**Background**

A builder of machining centres needs a spindle tool unclamp cylinder. Springs in the spindle pull the drawbar back to hold the tool. At a tool change the cylinder pushes the drawbar forward. During cutting it must stand clear of the turning drawbar.

**Goals**

- Push with at least 18 kN at 6 bar. Stand 10 bar without yielding and a leak test at 15 bar.
- Move the drawbar 6 mm, and hold at least 1.5 mm clear of it when the tool is clamped.
- Keep the released position within the ±0.5 mm that the machine's shims take up.
- Leave the tool clamped if air fails.
- Pass a 25 mm coolant pipe on the axis with 1 mm free all round. Carry its rotary union (four M6 on a 55 mm circle, four M4 on 67 mm; underside hollow, 42 mm across and 6 mm deep) without turning, and lead leaked coolant away through Rp1/8 hose threads.
- Run 1 million tool changes between seal changes.
- Not throttle the 6 mm bore air lines.

**Constraints**

- Spindle head: centring bore 110 H8, 6 mm deep. On a 245 mm circle, M14 bolts at ±45.5° and ±134.5°, M12 at ±58.5°, ±121.5°, 0° and 170°, all tightened to 40 N m from behind.
- Drawbar nut: 58 mm across, its end 1 mm in front of the mounting face at release. Free room round it: 80 mm across, 20 mm deep.
- Air: dry and filtered, from a 5/2 valve, G3/8 fittings. No hydraulics.
- Switch bracket: two M5 screws 30 mm apart, 103 mm off the axis, with a steel target that moves with the stroke.
- Room: 100 mm behind the mounting face without the union, 310 mm across, 255 mm across the short axis. Mass up to 21 kg.
- Coolant mist, under the head's cover.
- 1,200 a year, middle price. The maker has general machining, grinding, sheet-metal and assembly shops, and buys castings, forgings, mouldings, heat treatment, coatings and standard parts.

---

**How much piston the air needs**

At 6 bar, 18 kN takes 30,000 mm² of piston. With a 50 mm tail and an 18 mm air pipe passing through the piston, that means a bore of 203 mm before any seal friction. I take 210 mm: π/4 × (210² − 50² − 18²) = 32,400 mm², or 19.5 kN at 6 bar and 32.4 kN at 10 bar. The second figure is the load case for strength.

Two pistons in tandem would need only about 150 mm of bore. But a second stage adds a 12 mm wall, a 10 mm piston and 8.5 mm of stroke, which takes the height behind the mounting face from 89 to about 120 mm, and 100 is allowed. The bolt circle fixes the outside at over 245 mm anyway, so a small bore saves no width. One wide, flat piston it is.

The drawbar needs 6 mm plus 1.5 mm of clearance. A stroke of 8.5 mm leaves 2.5 mm clear.

**Two plates and a tube inside the bolt circle**

The machine's largest bolt holes leave a circle of 229.5 mm free inside them. A tube of 210 by 222 mm fits there, clamped between two 12 mm plates. The alternative is a pot cut from solid. It turns about 5.4 kg of steel into chips (210 mm across, 20 mm deep) and leaves a blind bore to hone.

The plates stand 32 mm apart: two 6 mm spigots, 10.5 mm of piston and hub, 8.5 mm of stroke and 1 mm spare. They are 274 mm round with flats at 230 mm, since the full round would not pass the 255 mm limit.

The machine's bolts run through both plates, so the push reacts straight into the spindle head. At 40 N m they give about 14.3 kN for each M14 and 16.7 kN for each M12, 157 kN in all against 32 kN of air.

That clamping bends the rear plate over the tube's edge, so it is quenched and tempered 42CrMo4. C45 sawn from so thick a round yields at about 275 MPa, up to 65 MPa less than I estimate at the edge of a screw hole. Aluminium would bend three times as far and move the end stop with it. At 16 mm the steel plate would be stressed less but add about 1.6 kg and 4 mm of height; I keep 12 mm and accept that the bolts may not be tightened further. The front plate lies against the head, so C45 will do there; its short M8 threads rule out aluminium.

**Keeping the plates square to the tube**

Four M8 screws hold the unit together before it is mounted. They sit outside the tube and would tip the plates, so each passes through a 20 mm post. The posts are 0.05 mm shorter than the tube: the screws clamp the tube first, then seat the posts.

The tube is aluminium 6061-T6, hard anodised for the piston seal. If it carried all bolts and screws, 227 kN on its 3,000 mm² end face gives 76 MPa on average.

**Getting return air to the far side**

A G3/8 thread is 16.7 mm across and cannot enter the edge of a 12 mm plate. From the rear face, inside the bore, plate and spigot together give 18 mm, enough for 12.5 mm of full thread. So both ports go there, and return air has to cross the piston.

It does so through a fixed stainless transfer tube, 18 mm outside and 8 mm inside, on which the piston slides. An outside pipe would need a plugged cross-drilling in the front plate. The transfer tube costs one more sliding seal but also keeps the piston, and so the union, from turning.

With the piston home, the gap beside its hub is only 0.5 mm. Round a plain 15 mm hole that opens 24 mm², less than the 28 mm² of a 6 mm line. A 24 mm pocket under the unclamp port raises it to 38 mm².

Return springs would save this path, but they take from the push and have to survive every tool change.

**A rod that reaches over the drawbar nut**

The push face must stop 1 mm in front of the mounting face. A rod ending there would, when home, draw back 7.5 mm behind the mounting face, out of its wiper and part of its guide band. So the rod runs 12 mm further, as a sleeve round the nut. The 62 mm counterbore clears the nut by 2 mm all round, and a 70 mm rod leaves 4 mm of wall.

Piston, rod and tail are one piece of 42CrMo4. At 10 bar the disc, taken as radial strips held at the rod, sees about 350 MPa, too much for plain C45. The forging must be quenched and tempered, to about 650 MPa of yield, and its fatigue at the 1 mm fillets worked out. Split PTFE bands, 40 mm apart between centres, guide rod and tail, so the steel rim runs 0.25 mm clear of the tube.

**The stop outside the cylinder**

The stroke could end on the front plate. But the union needs a seat on the tail anyway, so a 135 mm ring screwed there also serves as stop, switch target and drip trough. It lands on the rear plate, where the stroke can be measured.

Tightened to 400 N m on M40 x 1.5, it is held by about 50 kN, 1.5 times the push at 10 bar. Its four drains point along the axes, because at 45° two of them would meet the air fittings. Both threads are therefore timed, to within 5°.

**Making 1,200 a year**

- **Plates:** turned from sawn rounds, with spigot, bore and grooves in one chucking, then drilled in a jig, milled and blackened. The rear plate's round is bought quenched and tempered.
- **Piston:** forged, then quenched and tempered. Bar would need 25 kg for a piece of 3.6 kg. It is turned, hardened at the nose, ground and hard chromed, which asks for reliefs at the ground shoulders.
- **Tube:** turned from thick tube, honed with room for the coat, anodised and polished.
- **Stop ring:** turned from 42CrMo4 bar. The drains are drilled before the trough is milled into them.
- **Posts and transfer tube:** turned from bar. The posts are nickel plated, the transfer tube is ground.

O-rings, guide bands, wipers, class 12.9 screws, spring washers and drain plugs are bought. The O-rings are squeezed about 13% where they slide and 20% at rest.

**Putting it together**

1. Fit seals, band and wiper to the front plate. Add tube and posts.
2. Fit seals, band and wiper to the rear plate, and push the transfer tube with its O-ring into the seat.
3. Fit the piston's two seals and small guide band, then slide it over the transfer tube and through the rear plate, in plain view.
4. Hold the piston by four pin holes in its push face and screw on the stop ring with thread lock. No torque reaches the transfer tube.
5. Lower this group into the tube. It closes one way round only.
6. Stroke the piston to centre the plates, tighten the screws crosswise to 28 N m and test.

**Check against the brief**

- **Push:** 19.5 kN at 6 bar before friction. That leaves about 1.5 kN for the seals; to be tested.
- **10 bar without yield:** to be tested. The weak place is the rear plate under the machine's bolts: an estimated 200 MPa, and 290 to 340 MPa at the edge of a screw hole. Its 42CrMo4 yields at over 400 MPa even in so thick a round, which leaves 400 − 340 = 60 MPa at that edge. The bolts must not go above 40 N m. Even there, oiled threads pull about a third harder, which could use up the 60 MPa: the stress must be calculated for them, and the plate thickened if it yields. As the stress is only estimated, the plate must be tested at 10 bar before release.
- **15 bar leak test:** to be tested, bolted down through the mounting holes. The push, then 48.6 kN, nearly cancels the stop ring's 50 kN, which must be raised; the rear plate's stress at 15 bar needs a sum too. Unbolted, the plate lifts an estimated 0.3 mm at 10 bar, and the tube seals sit only 0.4 mm past the lead-in.
- **Travel and clearance:** met, 6 mm and 2.5 mm.
- **Released position:** to be tested. Tolerances give ±0.25 mm and the bolted plate rises about 0.2 mm, so shims are measured with the bolts tight.
- **Air failure:** met; nothing but air pushes the drawbar. Only seal friction then holds the piston up, so the machine must stop the spindle when pressure drops, which the builder has yet to confirm.
- **Coolant pipe, union and drains:** met, 1.5 mm all round the pipe, both screw circles, no turning and four Rp1/8 drains. The tail's end stands 4.5 mm into the union's hollow. Any drain without a hose, such as the one that faces the switch bracket, needs a plug; three R1/8 plugs go loose in the box.
- **Seal life:** to be tested; 1 million changes are 17 km of sliding.
- **Coolant mist:** not shown. Wipers guard rod and tail, but blackened steel rusts unless oiled; plates, stop ring, tie screws and washers need a coat proved in the coolant.
- **Air lines:** not met at the limits of size. With the piston home, 38 mm² are open round the pocket and about 34 mm² beyond it, both ways round the hub together, though these gaps are only 0.5 mm high. The general tolerance of 0.1 mm can cut the 34 to 27 mm², under the line's 28, so the hub must be made higher.
- **Head, drawbar and switch bracket:** met. A 110 mm boss stands 5 mm into the 6 mm deep bore. The rod is 70 mm across, of 80 free, and reaches 13 mm in front of the mounting face, of 20. The two M5 holes are 30 mm apart, 103 mm off the axis.
- **Room:** met, 89 mm high with the piston home, 274 mm and 230 mm across.
- **Mass:** met, 18.3 kg.
- **Price:** not costed; parts and shop hours must be priced before release.

The 8.5 mm gap under the stop ring can pinch a finger, so the unit may run only under the head's cover. On the bench, where it is stroked and tested without that cover, a closed hood keeps hands out whenever air is connected, and the screws are tightened with the air off. The sheet-metal shop makes the hood as part of the bench. Air comes on only with it shut, and opening it vents both ports.

design.py (build123d, millimetres) builds the pieces and their assembly, and ends with product, the parts list, where each made piece names the folder of its shop programs. Its other words: bodies: what moves as one, the first standing still; joins: how the copies of a body hold; joints: a tree, each at 0 in the pose drawn; holds_by: the pair that keeps a setting, or hand, or load; stops: copies that meet at the end of a range; order: each copy with the way it comes from, and how far; show: about six seconds of the product at work; stands: false if it is held, hung or bolted down; mounted: what a wall, door or bench holds; part_of: the larger machine; yearly: how many are made in a year; spec: the ratings, loads, sizes and flows of such a product; tolerances: datums, sizes and fits that matter, by piece.

FILE: design.py
"""Spindle tool unclamp cylinder: flat, double-acting, air, with a hollow rod."""
from math import cos, pi, radians, sin, tan

from build123d import *

BORE, STROKE = 210, 8.5
TOP_BAR, WORKING_BAR = 10, 6
EDGE, BREAK = 0.5, 0.3  # chamfers on outside edges and on narrow lands
LEAD, TUBE_LEAD, LEAD_SLOPE = 1.5, 2, tan(radians(20))  # lead-ins for the seals, on the rods and in the tube
LEAD_RISE = LEAD * LEAD_SLOPE


def polar(circle, *angles):
    return [(circle / 2 * cos(radians(a)), circle / 2 * sin(radians(a))) for a in angles]


def corners(circle, angle):
    return polar(circle, angle, 180 - angle, 180 + angle, -angle)


def gland(d, seal_z, band_z, wiper_z):
    """The grooves round a rod: what each takes, and its diameter, lower flank and width."""
    return {"seal": (d + 2 * SEAL_DEPTH, seal_z, SEAL_W), "guide band": (d + 2 * BAND_T, band_z, BAND_W + BAND_PLAY),
            "wiper": (d + 2 * WIPER_DEPTH, wiper_z, WIPER_W)}


# Both plates
PLATE_D, PLATE_FLATS, PLATE_T, PLATE_GAP = 274, 230, 12, 32
MOUNT_CIRCLE = 245
MOUNT_HOLES = {15.5: corners(MOUNT_CIRCLE, 45.5), 14: corners(MOUNT_CIRCLE, 58.5) + polar(MOUNT_CIRCLE, 0, 170)}
BOLT_NEWTONS = {15.5: 14300, 14: 16700}  # the machine's M14 and M12 at 40 N m, through both plates
POSTS = corners(248, 25.5)
SPIGOT_D, SPIGOT_H = BORE - 0.05, 6  # centres the tube
SPIGOT_LAND, SPIGOT_GROOVE_D, SPIGOT_GROOVE_W = 2.4, 206.8, 2.5  # the tube seals lie past the tube's lead-in
BORE_PLAY = 0.5  # the rods run on the guide bands, clear of the steel
SEAL_DEPTH, SEAL_W = 2.6, 3.8  # grooves of rod and tail seal
BAND_T, BAND_W, BAND_PLAY = 1.55, 4, 0.25  # guide strip 4 x 1.55
WIPER_DEPTH, WIPER_W, WIPER_LIP = 4, 4, 1.5
MOUTH_PLAY = 5  # round the wipers' lips
WELL_D = 24  # of the pockets that let the air in beside the piston

# Front plate: z = 0 is the mounting face
BOSS_D, BOSS_H = 110, 5  # the boss centres it in the spindle head
ROD_SEAL_Z, ROD_BAND_Z, ROD_WIPER_Z = 11.5, 5.5, -0.5  # lower flanks of the grooves
WELL_DEPTH, SOCKET_D, SOCKET_DEPTH = 8, 15.5, 3  # the transfer tube stands in the socket
SOCKET_Z = PLATE_T + SPIGOT_H - WELL_DEPTH - SOCKET_DEPTH

# Rear plate: z = 0 is the face on the tube
TAIL_SEAL_Z, TAIL_BAND_Z, TAIL_WIPER_Z = -3.7, 1.3, 6.8
PORT_D, PORT_PITCH, PORT_DEPTH, PORT_BORE = 16.66, 1.337, 12.5, 15  # G3/8, ISO 228
PORT_TAP = 16  # the tap's lead goes past the full thread
RETURN_PORT, UNCLAMP_PORT = polar(170, 135, -45)
POCKET_DEPTH = 2  # under the unclamp port: with the piston home, 38 mm2 stay open round its rim
SEAT_D, SEAT_Z = 18.2, PLATE_T - PORT_DEPTH  # takes the transfer tube, under the return port only, so the plate fits one way
SEAT_LEAD, SEAT_ANGLE = 1.2, 30  # lead-in for the port seal
SEAT_MOUTH = SEAT_D + 2 * SEAT_LEAD * tan(radians(SEAT_ANGLE))
SWITCH_HOLES = [(-15, 103), (15, 103)]  # for the machine's switch bracket
SWITCH_TAP = (5, 4.2, 8, 9.5)  # thread, drill, tap depth, drill depth

# Tube, posts and screws
TUBE_D, TUBE_L = 222, PLATE_GAP
TUBE_MOUTH, MOUTH_R = BORE + 2 * TUBE_LEAD * LEAD_SLOPE, 0.5  # wider than the fitted piston seal, and rounded
POST_D, POST_L = 20, TUBE_L - 0.05  # the screws clamp the tube, then seat the posts; the tube bears the machine's bolts
SCREW_D, SCREW_L, SCREW_HOLE = 8, 55, 9  # class 12.9 at 28 N m
WASHER_BORE, WASHER_D, WASHER_T = 8.1, 14.8, 2

# Transfer tube, which leads the return air through the piston and keeps it from turning: z = 0 is its foot
PIPE_SIZE, PIPE_BORE = 18, 8
PIPE_D = PIPE_SIZE - 0.02  # at seat and piston alike, so that the air puts no end load on it
END_PLAY = 0.5  # between socket and seat, which shut it in and leave it room to follow the piston's hole
PIPE_L = PLATE_T - SOCKET_Z + PLATE_GAP + SEAT_Z - END_PLAY
FOOT_D, FOOT_L = SOCKET_D - 1.5, 10  # its play is more than the screws let the plates turn
CROSS_D, CROSS_Z = 6, 6
PIPE_GROOVE_D, PIPE_GROOVE_W, PIPE_GROOVE_Z = 15, 2.5, 32.5

# Piston: z = 0 is the end of the rod
ROD_D, ROD_OUT, ROD_BORE, NOSE_D, NOSE_DEPTH = 70, 8, 28, 62, 12
PIN_HOLES, PIN_D, PIN_DEPTH = corners(48, 60), 5, 8  # a pin wrench holds the piston here while the stop ring is turned
TAIL_D, ROD_FIT = 50, 0.08  # rod and tail are ground this much under, to leave room for the chrome
PISTON_D, PISTON_T, HUB_D, HUB_FOOT_D, HUB_H = BORE - 0.5, 10, 140, 142, 0.5  # the wide hub is the rear stop
PISTON_GROOVE_D, PISTON_GROOVE_W = 203, 5
RELIEF_DEPTH, RELIEF_RAMP, RELIEF_W = 0.3, 1, 2.5  # run-out for the grinding wheel
THREAD_D, THREAD_PITCH, NECK_D, NECK_W = 40, 1.5, 37.7, 3  # M40 x 1.5
CONE_H = 4.5  # on the tail's end
FILLET = 1  # in the stop ring's trough
SLIDE_HOLE, SLIDE_BAND_W, SLIDE_SEAL_W = PIPE_SIZE + BORE_PLAY, 2.5, 3.2  # where the transfer tube passes
SLIDE_SEAL_D, SLIDE_SEAL_Z, SLIDE_BAND_Z = 22.3, 5.4, 1.4  # lower flanks above the disc's front face

# Stop ring: z = 0 is its underside. It is screwed against the tail's shoulder
RING_D, RING_H, TROUGH_D, RING_HUB_D, TROUGH_DEPTH = 135, 20, 110, 74, 8
RECESS_D, RECESS_DEPTH = 56, 2  # takes the tail's lead-in and the wiper's lip
RING_TORQUE, TIMING = 400, 5  # N m; both threads are timed, so that the drains then lie on the axes within so many degrees
UNION_TAPS = [((6, 5, 10, 13), polar(55, 0, 90, 180, 270)), ((4, 3.3, 8, 10), corners(67, 45))]  # for the coolant union
DRAINS, DRAIN_Z, DRAIN_PITCH = (0, 90, 180, 270), 11, 0.907
DRAIN_TAP = (9.73, 8.6, 8.5, 18.5)  # Rp1/8, ISO 7-1

# Greased O-rings, squeezed about 13% where they slide and 20% at rest: bore and cord as sold, and their stretch as drawn
O_RINGS = {"Tube seal": (205, 2, 1.4), "Piston seal": (200, 4, 2.5), "Rod seal": (69.5, 3, 0), "Tail seal": (49.5, 3, 0),
           "Transfer seal": (17.5, 2.5, 0), "Port seal": (14.5, 2, 0)}

# Heights in the product
FRONT_Z = ROD_OUT + BOSS_H
TUBE_Z = FRONT_Z + PLATE_T
REAR_Z = TUBE_Z + PLATE_GAP
TOP_Z = REAR_Z + PLATE_T
PIPE_Z = FRONT_Z + SOCKET_Z
HUB_Z = REAR_Z - SPIGOT_H - STROKE
PISTON_TOP = HUB_Z - HUB_H
PISTON_Z = PISTON_TOP - PISTON_T
PISTON_MID = PISTON_Z + PISTON_T / 2
SHOULDER_Z = TOP_Z + RECESS_DEPTH
TAIL_END = TOP_Z + RING_H + CONE_H

ROD_GROOVES = gland(ROD_D, ROD_SEAL_Z, ROD_BAND_Z, ROD_WIPER_Z)
TAIL_GROOVES = gland(TAIL_D, TAIL_SEAL_Z, TAIL_BAND_Z, TAIL_WIPER_Z)
SLIDE_GROOVES = {"seal": (SLIDE_SEAL_D, PISTON_Z + SLIDE_SEAL_Z, SLIDE_SEAL_W),
                 "guide band": (PIPE_SIZE + 2 * BAND_T, PISTON_Z + SLIDE_BAND_Z, SLIDE_BAND_W + BAND_PLAY)}

UP = (Align.CENTER, Align.CENTER, Align.MIN)
DOWN = (Align.CENTER, Align.CENTER, Align.MAX)


def ring(inner, outer, z, height):
    """A plain ring; taken away, it leaves a groove."""
    with BuildPart() as body:
        with BuildSketch(Plane.XY.offset(z)):
            Circle(outer / 2)
            Circle(inner / 2, mode=Mode.SUBTRACT)
        extrude(amount=height)
    return body.part


def turned(*points):
    """A body of revolution from (diameter, z) points."""
    with BuildPart() as body:
        with BuildSketch(Plane.XZ):
            Polygon(*[(d / 2, z) for d, z in points], align=None)
        revolve(axis=Axis.Z)
    return body.part


def point_length(d, angle=140):
    return d / 2 / tan(radians(angle / 2))


def tapped_hole(thread, drill, thread_depth, depth, point=140):
    """The room of a blind tapped hole, from z = 0 down."""
    return turned((0, 0), (thread, 0), (thread, -thread_depth), (drill, -thread_depth), (drill, -depth), (0, -depth - point_length(drill, point)))


def rims(body, d, z):
    """The circular edges of diameter d at height z."""
    return [e for e in body.edges().filter_by(GeomType.CIRCLE) if abs(2 * e.radius - d) < 0.01 and abs(e.arc_center.Z - z) < 0.01]


def plate_blank(post_hole):
    """Outline and through holes, which both plates share."""
    with BuildPart() as plate:
        with BuildSketch():
            Circle(PLATE_D / 2)
            Rectangle(PLATE_D, PLATE_FLATS, mode=Mode.INTERSECT)
            for d, places in {**MOUNT_HOLES, post_hole: POSTS}.items():
                with Locations(places):
                    Circle(d / 2, mode=Mode.SUBTRACT)
        extrude(amount=PLATE_T)
        chamfer(plate.edges().filter_by(Plane.XY), EDGE)
    return plate.part


def spigot():
    """The pilot for the tube with its seal groove, from z = 0 up."""
    with BuildPart() as pilot:
        Cylinder(SPIGOT_D / 2, SPIGOT_H, align=UP)
        chamfer(rims(pilot, SPIGOT_D, SPIGOT_H), BREAK)
        add(ring(SPIGOT_GROOVE_D, BORE, SPIGOT_LAND, SPIGOT_GROOVE_W), mode=Mode.SUBTRACT)
    return pilot.part


def make_front_plate():
    bore, mouth, inside = ROD_D + BORE_PLAY, ROD_D + MOUTH_PLAY, PLATE_T + SPIGOT_H
    with BuildPart() as plate:
        add(plate_blank(SCREW_D))
        Cylinder(BOSS_D / 2, BOSS_H, align=DOWN)
        with Locations((0, 0, PLATE_T)):
            add(spigot())
        Hole(bore / 2)
        add(ring(ROD_D, mouth, -BOSS_H, BOSS_H + ROD_WIPER_Z), mode=Mode.SUBTRACT)
        add([ring(ROD_D, *groove) for groove in ROD_GROOVES.values()], mode=Mode.SUBTRACT)
        chamfer(rims(plate, BOSS_D, -BOSS_H) + rims(plate, bore, inside), EDGE)
        chamfer(rims(plate, mouth, -BOSS_H), BREAK)
        with Locations((*RETURN_PORT, inside)):
            CounterBoreHole(SOCKET_D / 2, WELL_D / 2, WELL_DEPTH, WELL_DEPTH + SOCKET_DEPTH)
    return plate.part


def make_rear_plate():
    bore, mouth = TAIL_D + BORE_PLAY, TAIL_D + MOUTH_PLAY
    with BuildPart() as plate:
        add(plate_blank(SCREW_HOLE))
        add(spigot(), rotation=(180, 0, 0))
        with Locations((0, 0, PLATE_T)):
            CounterBoreHole(bore / 2, mouth / 2, PLATE_T - TAIL_WIPER_Z)
        add([ring(TAIL_D, *groove) for groove in TAIL_GROOVES.values()], mode=Mode.SUBTRACT)
        with Locations((*RETURN_PORT, PLATE_T), (*UNCLAMP_PORT, PLATE_T)):
            CounterBoreHole(PORT_BORE / 2, PORT_D / 2, PORT_TAP)
        chamfer(rims(plate, bore, -SPIGOT_H) + rims(plate, PORT_D, PLATE_T), EDGE)
        chamfer(rims(plate, mouth, PLATE_T), BREAK)
        with Locations((*UNCLAMP_PORT, -SPIGOT_H)):
            Cylinder(WELL_D / 2, POCKET_DEPTH, align=UP, mode=Mode.SUBTRACT)
        with Locations(RETURN_PORT):
            add(turned((0, -SPIGOT_H), (SEAT_MOUTH, -SPIGOT_H), (SEAT_D, SEAT_LEAD - SPIGOT_H), (SEAT_D, SEAT_Z), (0, SEAT_Z)), mode=Mode.SUBTRACT)
        with Locations([(x, y, PLATE_T) for x, y in SWITCH_HOLES]):
            add(tapped_hole(*SWITCH_TAP), mode=Mode.SUBTRACT)
    return plate.part


def make_tube():
    with BuildPart() as tube:
        add(turned((TUBE_MOUTH, 0), (TUBE_D, 0), (TUBE_D, TUBE_L), (TUBE_MOUTH, TUBE_L), (BORE, TUBE_L - TUBE_LEAD), (BORE, TUBE_LEAD)))
        chamfer(rims(tube, TUBE_D, 0) + rims(tube, TUBE_D, TUBE_L), EDGE)
        fillet(rims(tube, TUBE_MOUTH, 0) + rims(tube, TUBE_MOUTH, TUBE_L), MOUTH_R)
    return tube.part


def journal(d, length):
    """(diameter, distance from the piston) along a ground rod: relief, seal face, lead-in."""
    d -= ROD_FIT
    root = d - 2 * RELIEF_DEPTH
    return [(root, 0), (root, RELIEF_W - RELIEF_RAMP), (d, RELIEF_W), (d, length - LEAD), (d - 2 * LEAD_RISE, length)]


def make_piston():
    cone, neck = TAIL_END - CONE_H, SHOULDER_Z + NECK_W
    rod = [(d, PISTON_Z - s) for d, s in journal(ROD_D, PISTON_Z)]
    disc = [(PISTON_D, PISTON_Z), (PISTON_D, PISTON_TOP), (HUB_FOOT_D, PISTON_TOP), (HUB_D, HUB_Z)]
    tail = [(d, HUB_Z + s) for d, s in journal(TAIL_D, SHOULDER_Z - HUB_Z)]
    end = [(NECK_D, SHOULDER_Z), (NECK_D, neck), (THREAD_D, neck), (THREAD_D, cone), (THREAD_D - 2 * CONE_H, TAIL_END)]
    with BuildPart() as piston:
        add(turned((0, 0), *rod[::-1], *disc, *tail, *end, (0, TAIL_END)))
        with Locations(Plane.XY.reverse()):
            CounterBoreHole(ROD_BORE / 2, NOSE_D / 2, NOSE_DEPTH)
        with Locations(RETURN_PORT):
            Hole(SLIDE_HOLE / 2)
            add([ring(PIPE_SIZE, *groove) for groove in SLIDE_GROOVES.values()], mode=Mode.SUBTRACT)
        with Locations([(x, y, NOSE_DEPTH) for x, y in PIN_HOLES]):
            add(turned((0, 0), (PIN_D, 0), (PIN_D, PIN_DEPTH), (0, PIN_DEPTH + point_length(PIN_D, 118))), mode=Mode.SUBTRACT)
        add(ring(PISTON_GROOVE_D, BORE, PISTON_MID - PISTON_GROOVE_W / 2, PISTON_GROOVE_W), mode=Mode.SUBTRACT)
        chamfer(rims(piston, PISTON_D, PISTON_Z) + rims(piston, PISTON_D, PISTON_TOP), EDGE)
        chamfer(rims(piston, NOSE_D, 0) + rims(piston, ROD_BORE, NOSE_DEPTH) + rims(piston, PIN_D, NOSE_DEPTH), EDGE)
        chamfer(rims(piston, ROD_BORE, TAIL_END) + rims(piston, SLIDE_HOLE, PISTON_Z) + rims(piston, SLIDE_HOLE, PISTON_TOP), BREAK)
        fillet(rims(piston, NOSE_D, NOSE_DEPTH) + rims(piston, *rod[0]) + rims(piston, *tail[0]), FILLET)
    return piston.part


def make_stop_ring():
    with BuildPart() as stop:
        add(ring(THREAD_D, RING_D, 0, RING_H))
        add(ring(RING_HUB_D, TROUGH_D, RING_H - TROUGH_DEPTH, TROUGH_DEPTH), mode=Mode.SUBTRACT)
        fillet(rims(stop, RING_HUB_D, RING_H - TROUGH_DEPTH) + rims(stop, TROUGH_D, RING_H - TROUGH_DEPTH), FILLET)
        Cylinder(RECESS_D / 2, RECESS_DEPTH, align=UP, mode=Mode.SUBTRACT)
        levels = stop.edges().filter_by(GeomType.CIRCLE).group_by(Axis.Z)
        chamfer(levels[0] + levels[-1] + rims(stop, THREAD_D, RECESS_DEPTH), EDGE)
        for tap, places in UNION_TAPS:
            with Locations([(x, y, RING_H) for x, y in places]):
                add(tapped_hole(*tap), mode=Mode.SUBTRACT)
        with Locations([Rot(0, 0, a) * Pos(RING_D / 2, 0, DRAIN_Z) * Rot(0, 90, 0) for a in DRAINS]):
            add(tapped_hole(*DRAIN_TAP, point=118), mode=Mode.SUBTRACT)
    return stop.part


def make_post():
    with BuildPart() as post:
        add(ring(SCREW_HOLE, POST_D, 0, POST_L))
        chamfer(rims(post, POST_D, 0) + rims(post, POST_D, POST_L), EDGE)
    return post.part


def make_transfer_tube():
    with BuildPart() as pipe:
        add(turned((0, 0), (FOOT_D, 0), (FOOT_D, FOOT_L), (PIPE_D - 2 * LEAD_RISE, FOOT_L), (PIPE_D, FOOT_L + LEAD), (PIPE_D, PIPE_L), (0, PIPE_L)))
        Hole(PIPE_BORE / 2)
        chamfer(rims(pipe, FOOT_D, 0), EDGE)
        chamfer(rims(pipe, PIPE_D, PIPE_L), BREAK)
        add(ring(PIPE_GROOVE_D, PIPE_SIZE, PIPE_GROOVE_Z, PIPE_GROOVE_W), mode=Mode.SUBTRACT)
        with Locations(Plane.YZ.shift_origin((0, 0, CROSS_Z))):
            Hole(CROSS_D / 2)
    return pipe.part


def make_screw():
    """ISO 4762 M8."""
    head_d, head_h, key, key_depth = 13, 8, 6, 4.4
    with BuildPart() as screw:
        Cylinder(head_d / 2, head_h, align=UP)
        Cylinder(SCREW_D / 2, SCREW_L, align=DOWN)
        chamfer(rims(screw, head_d, head_h) + rims(screw, SCREW_D, -SCREW_L), 0.6)
        with BuildSketch(Plane.XY.offset(head_h)):
            RegularPolygon(key / 2, 6, major_radius=False)
        extrude(amount=-key_depth, mode=Mode.SUBTRACT)
    return screw.part


def make_washer():
    """DIN 127 B 8, pressed flat."""
    with BuildPart() as washer:
        add(ring(WASHER_BORE, WASHER_D, 0, WASHER_T))
        Box(WASHER_D, 0.8, WASHER_T, align=(Align.MIN, Align.CENTER, Align.MIN), mode=Mode.SUBTRACT)
    return washer.part


def make_o_ring(name):
    bore, cord, stretch = O_RINGS[name]
    with BuildPart() as seal:
        Torus((bore + stretch + cord) / 2, cord / 2)
    return seal.part


def make_guide_band(d, width=BAND_W):
    """A strip of filled PTFE, laid round its groove with a gap."""
    with BuildPart() as band:
        add(ring(d, d + 2 * BAND_T, BAND_PLAY / 2, width))
        Box(d, 2, 2 * width, align=(Align.MIN, Align.CENTER, Align.MIN), mode=Mode.SUBTRACT)
    return band.part


def make_wiper(d):
    """Its lip points down, and is drawn as it is when free."""
    lip, heel, neck, back = d - 0.8, d + 1, d + MOUTH_PLAY - 0.5, d + 2 * WIPER_DEPTH
    return turned((lip, -WIPER_LIP), (heel, -WIPER_LIP), (neck, 0), (back, 0), (back, WIPER_W), (heel, WIPER_W), (heel, WIPER_LIP), (lip, 0.5 - WIPER_LIP))


if __name__ == "__main__":
    post, washer, screw, tube_seal = make_post(), make_washer(), make_screw(), make_o_ring("Tube seal")
    seal_rise = SPIGOT_LAND + SPIGOT_GROOVE_W / 2
    assembly = Compound(children=[
        Location((0, 0, FRONT_Z)) * make_front_plate(),  # Front plate-1
        Location((0, 0, REAR_Z)) * make_rear_plate(),  # Rear plate-1
        Location((0, 0, TUBE_Z)) * make_tube(),  # Tube-1
        Location((0, 0, 0)) * make_piston(),  # Piston-1
        Location((0, 0, TOP_Z)) * make_stop_ring(),  # Stop ring-1
        Location((*RETURN_PORT, PIPE_Z)) * make_transfer_tube(),  # Transfer tube-1
        *[Location((x, y, TUBE_Z)) * post for x, y in POSTS],  # Post
        *[Location((x, y, TOP_Z)) * washer for x, y in POSTS],  # Spring washer
        *[Location((x, y, TOP_Z + WASHER_T)) * screw for x, y in POSTS],  # Tie screw
        Location((0, 0, TUBE_Z + seal_rise)) * tube_seal,  # Tube seal-1
        Location((0, 0, REAR_Z - seal_rise)) * tube_seal,  # Tube seal-2
        Location((0, 0, PISTON_MID)) * make_o_ring("Piston seal"),  # Piston seal-1
        Location((0, 0, FRONT_Z + ROD_SEAL_Z + SEAL_W / 2)) * make_o_ring("Rod seal"),  # Rod seal-1
        Location((0, 0, REAR_Z + TAIL_SEAL_Z + SEAL_W / 2)) * make_o_ring("Tail seal"),  # Tail seal-1
        Location((*RETURN_PORT, PISTON_Z + SLIDE_SEAL_Z + SLIDE_SEAL_W / 2)) * make_o_ring("Transfer seal"),  # Transfer seal-1
        Location((*RETURN_PORT, PIPE_Z + PIPE_GROOVE_Z + PIPE_GROOVE_W / 2)) * make_o_ring("Port seal"),  # Port seal-1
        Location((0, 0, FRONT_Z + ROD_BAND_Z)) * make_guide_band(ROD_D),  # Rod guide band-1
        Location((0, 0, REAR_Z + TAIL_BAND_Z)) * make_guide_band(TAIL_D),  # Tail guide band-1
        Location((*RETURN_PORT, PISTON_Z + SLIDE_BAND_Z)) * make_guide_band(PIPE_SIZE, SLIDE_BAND_W),  # Transfer guide band-1
        Location((0, 0, FRONT_Z + ROD_WIPER_Z)) * make_wiper(ROD_D),  # Wiper-1
        Location((0, 0, REAR_Z + TAIL_WIPER_Z + WIPER_W), (180, 0, 0)) * make_wiper(TAIL_D),  # Tail wiper-1
    ])


def copies(name):
    return [f"{name}-{n + 1}" for n in range(len(POSTS))]


def guide_band(d, width=BAND_W):
    return {"bought": f"split guide band {d} x {width} x {BAND_T}", "material": "PTFE", "finish": "brown plastic", "flexible": True}


def wiper(d):
    return {"bought": f"rod wiper {d} x {d + 2 * WIPER_DEPTH} x {WIPER_W}", "material": "rubber PU", "finish": "black rubber"}


def tail_thread(male, start, end):
    return [{"male": male, "d": THREAD_D, "pitch": THREAD_PITCH, "from": [0, 0, start], "to": [0, 0, end]}]


def fit(d, z, size, axis=(0, 0), ra=1.6, **more):
    """The tolerance of a round face."""
    return {"at": [axis[0] + d / 2, axis[1], z], "size": size, "ra": ra, **more}


def level(d, z, place, axis=(0, 0)):
    """The tolerance of a plane face's height."""
    return {"at": [axis[0] + d / 2, axis[1], z], "place": place}


def limits(datums, *features):
    return {"general": "ISO 2768-mK", "datums": [[d / 2, 0, z] for d, z in datums], "features": list(features)}


def plate_limits(face, way, rod, grooves, *more):
    """Spigot and gland of a plate, from the face on the tube; the spigot points up (1) or down (-1)."""
    root, groove, tip, top, back = (face + way * h for h in (1, SPIGOT_LAND + 1, SPIGOT_H - EDGE, SPIGOT_H, -PLATE_T))
    return limits([(TUBE_D, face), (SPIGOT_D, root)], fit(SPIGOT_D, root, "h7"), fit(SPIGOT_D, tip, "h7"), fit(SPIGOT_GROOVE_D, groove, "h8"),
                  level(TUBE_D, back, 0.05), level(HUB_D, top, 0.05), fit(rod + BORE_PLAY, top - way, "H9"),
                  *[fit(d, z + w / 2, "H8", position=0.03) for d, z, w in grooves.values()], *more)


ABOVE, BELOW = [0, 0, 1], [0, 0, -1]
CHROMED = [0, 0.05]  # limits of rod and tail, from their ground size
NEWTONS_PER_BAR = round(pi / 4 * (BORE ** 2 - TAIL_D ** 2 - PIPE_D ** 2) / 10)
product = {
    "name": "Spindle tool unclamp cylinder",
    "yearly": 1200,
    "part_of": "machining centre spindle head",
    "stands": False,
    "mounted": ["Front plate-1"],
    "pieces": {
        "Front plate": {"folder": "front_plate", "material": "steel C45", "finish": "#505456 blackened steel"},
        "Rear plate": {"folder": "rear_plate", "material": "alloy steel 42CrMo4", "finish": "#505456 blackened steel"},  # bought quenched and tempered
        "Tube": {"folder": "tube", "material": "aluminium 6061-T6", "finish": "#d8dcb4 anodised aluminium"},
        "Piston": {"folder": "piston", "material": "alloy steel 42CrMo4", "finish": "chrome", "threads": tail_thread(True, SHOULDER_Z + NECK_W, TOP_Z + RING_H)},
        "Stop ring": {"folder": "stop_ring", "material": "alloy steel 42CrMo4", "finish": "blackened steel", "threads": tail_thread(False, RECESS_DEPTH, RING_H)},
        "Post": {"folder": "post", "material": "free-cutting steel 11SMnPb30", "finish": "nickel"},
        "Transfer tube": {"folder": "transfer_tube", "material": "stainless steel 303", "finish": "stainless steel"},
        "Tie screw": {"bought": f"ISO4762 M{SCREW_D}x{SCREW_L}", "finish": "blackened steel"},
        "Spring washer": {"bought": "spring lock washer DIN 127 B 8", "material": "spring steel", "finish": "blackened steel"},
        **{name: {"bought": f"ORING {bore}x{cord}", "material": "rubber NBR", "finish": "black rubber"} for name, (bore, cord, _) in O_RINGS.items()},
        "Rod guide band": guide_band(ROD_D),
        "Tail guide band": guide_band(TAIL_D),
        "Transfer guide band": guide_band(PIPE_SIZE, SLIDE_BAND_W),
        "Wiper": wiper(ROD_D),
        "Tail wiper": wiper(TAIL_D),
    },
    "bodies": {"frame": [], "piston": ["Piston-1", "Stop ring-1", "Piston seal-1", "Transfer seal-1", "Transfer guide band-1"]},
    "joins": [["Stop ring-1", "Piston-1", "glue"]],  # medium-strength thread lock, which lets go for new seals
    "joints": [{"name": "stroke", "type": "slide", "on": "frame", "moves": "piston", "at": [0, 0, PISTON_MID], "axis": BELOW, "range": [-STROKE, 0], "holds_by": "load"}],
    "stops": [
        {"joint": "stroke", "at": 0, "between": ["Stop ring-1", "Rear plate-1"]},
        {"joint": "stroke", "at": -STROKE, "between": ["Piston-1", "Rear plate-1"]},
    ],
    "order": [  # seals, bands and wipers are stretched or folded into their grooves, not pushed straight in
        {"put": ["Front plate-1"]},
        {"put": ["Wiper-1"], "from": BELOW, "travel": 15},
        {"put": ["Rod guide band-1", "Rod seal-1", "Tube seal-1"], "from": ABOVE, "travel": 25},
        {"put": ["Tube-1", *copies("Post")], "from": ABOVE, "travel": 40},
        {"group": "pipe", "steps": [{"put": ["Transfer tube-1"]}, {"put": ["Port seal-1"], "from": ABOVE, "travel": 10}]},
        {"group": "piston", "steps": [{"put": ["Piston-1"]}, {"put": ["Piston seal-1", "Transfer seal-1", "Transfer guide band-1"], "from": ABOVE, "travel": 65}]},
        {"group": "cover", "steps": [
            {"put": ["Rear plate-1"]},
            {"put": ["Tail wiper-1"], "from": ABOVE, "travel": 15},
            {"put": ["Tail guide band-1", "Tail seal-1", "Tube seal-2"], "from": BELOW, "travel": 25},
            {"put": ["@pipe"], "from": BELOW, "travel": 15},
            {"put": ["@piston"], "from": BELOW, "travel": 80},
            {"put": ["Stop ring-1"], "from": ABOVE, "travel": 30},  # turned by the four slots in its trough, with the piston on a pin wrench and the plate free
        ]},
        {"put": ["@cover"], "from": ABOVE, "travel": 65},
        {"put": copies("Spring washer"), "from": ABOVE, "travel": 30},
        {"put": copies("Tie screw"), "from": ABOVE, "travel": 80},
    ],
    "show": [{"move": {"stroke": to}, "seconds": 1.5} for to in (-STROKE, 0, -STROKE, 0)],
    "tolerances": {  # with the coats on
        "Front plate": plate_limits(PLATE_T, 1, ROD_D, ROD_GROOVES, fit(BOSS_D, -BOSS_H / 2, "h8", position=0.05),
                                    fit(SOCKET_D, SOCKET_Z + 1, "H11", RETURN_PORT, position=0.2), level(PIPE_BORE, SOCKET_Z, 0.1, RETURN_PORT)),
        "Rear plate": plate_limits(0, -1, TAIL_D, TAIL_GROOVES,
                                   fit(SEAT_D, SEAT_Z - 1, "H9", RETURN_PORT, position=0.1), level(PORT_D + 1, SEAT_Z, 0.1, RETURN_PORT)),
        "Tube": limits([(TUBE_D - 5, 0), (BORE, TUBE_L / 2)], fit(BORE, TUBE_L / 2, "H8", ra=0.4), *[level(TUBE_D - 5, z, 0.015) for z in (0, TUBE_L)]),
        "Post": limits([(POST_D - 5, 0)], *[level(POST_D - 5, z, 0.015) for z in (0, POST_L)]),
        "Piston": limits([(TAIL_D - 5, SHOULDER_Z), (ROD_D - ROD_FIT, PISTON_Z / 2)], level(NOSE_D - 5, NOSE_DEPTH, 0.05), level(HUB_D - 5, HUB_Z, 0.05),
                         level(HUB_D, PISTON_Z, 0.1), fit(ROD_D - ROD_FIT, PISTON_Z / 2, CHROMED, ra=0.4), fit(TAIL_D - ROD_FIT, REAR_Z, CHROMED, ra=0.4, position=0.02),
                         fit(PISTON_D, PISTON_Z + 1, "h9", position=0.05), fit(PISTON_GROOVE_D, PISTON_MID, "h8", position=0.05),
                         *[fit(d, z + w / 2, "H9", RETURN_PORT, position=0.1) for d, z, w in SLIDE_GROOVES.values()]),
        "Stop ring": limits([(TROUGH_D, 0)], level(TAIL_D, RECESS_DEPTH, 0.05)),
        "Transfer tube": limits([(FOOT_D - 3, 0), (PIPE_D, PIPE_L / 2)], fit(PIPE_D, PIPE_L / 2, "h7", ra=0.4), fit(FOOT_D, 1, "h11"),
                                fit(PIPE_GROOVE_D, PIPE_GROOVE_Z + 1, "h9"), level(FOOT_D, PIPE_L, 0.1)),
    },
    "spec": {
        "size": [PLATE_D, PLATE_FLATS, TAIL_END],
        "grams": 18300,
        "mates": [["Rear plate-1", "G3/8 port", [*port, TOP_Z], ABOVE] for port in (UNCLAMP_PORT, RETURN_PORT)]
        + [["Stop ring-1", "Rp1/8"], ["Stop ring-1", "M6"], ["Stop ring-1", "M4"], ["Rear plate-1", "M5"]]
        + [["Front plate-1", f"PCD {MOUNT_CIRCLE}"], ["Front plate-1", f"spigot {BOSS_D}"]],
        "work": [{"drive": "stroke", "by": "fluid", "out": "stroke", "travel": STROKE, "newtons": 18000, "rated": WORKING_BAR * NEWTONS_PER_BAR}],
        "loads": [
            {"in": "Tube-1", "bar": TOP_BAR},
            {"on": "Piston-1", "newtons": TOP_BAR * NEWTONS_PER_BAR, "way": ABOVE, "at": [0, 0, NOSE_DEPTH]},  # the drawbar on the push face
            {"on": "Piston-1", "newtons": TOP_BAR * NEWTONS_PER_BAR, "way": BELOW, "at": [0, 0, PISTON_TOP]},  # the air against the stop ring
            *[{"on": "Rear plate-1", "newtons": BOLT_NEWTONS[d], "way": BELOW, "at": [x, y, TOP_Z]} for d, places in MOUNT_HOLES.items() for x, y in places],
        ],
        "flows": [
            {"of": "air", "bar": TOP_BAR, "in": [*UNCLAMP_PORT, TOP_Z - 2], "out": [PISTON_D / 4, 0, PISTON_TOP + STROKE / 2], "bore": 6},
            {"of": "air", "bar": TOP_BAR, "in": [*RETURN_PORT, TOP_Z - 2], "out": [PISTON_D / 4, 0, PISTON_Z + STROKE / 2], "open": {"stroke": -STROKE}, "bore": 6},
        ],
    },
}
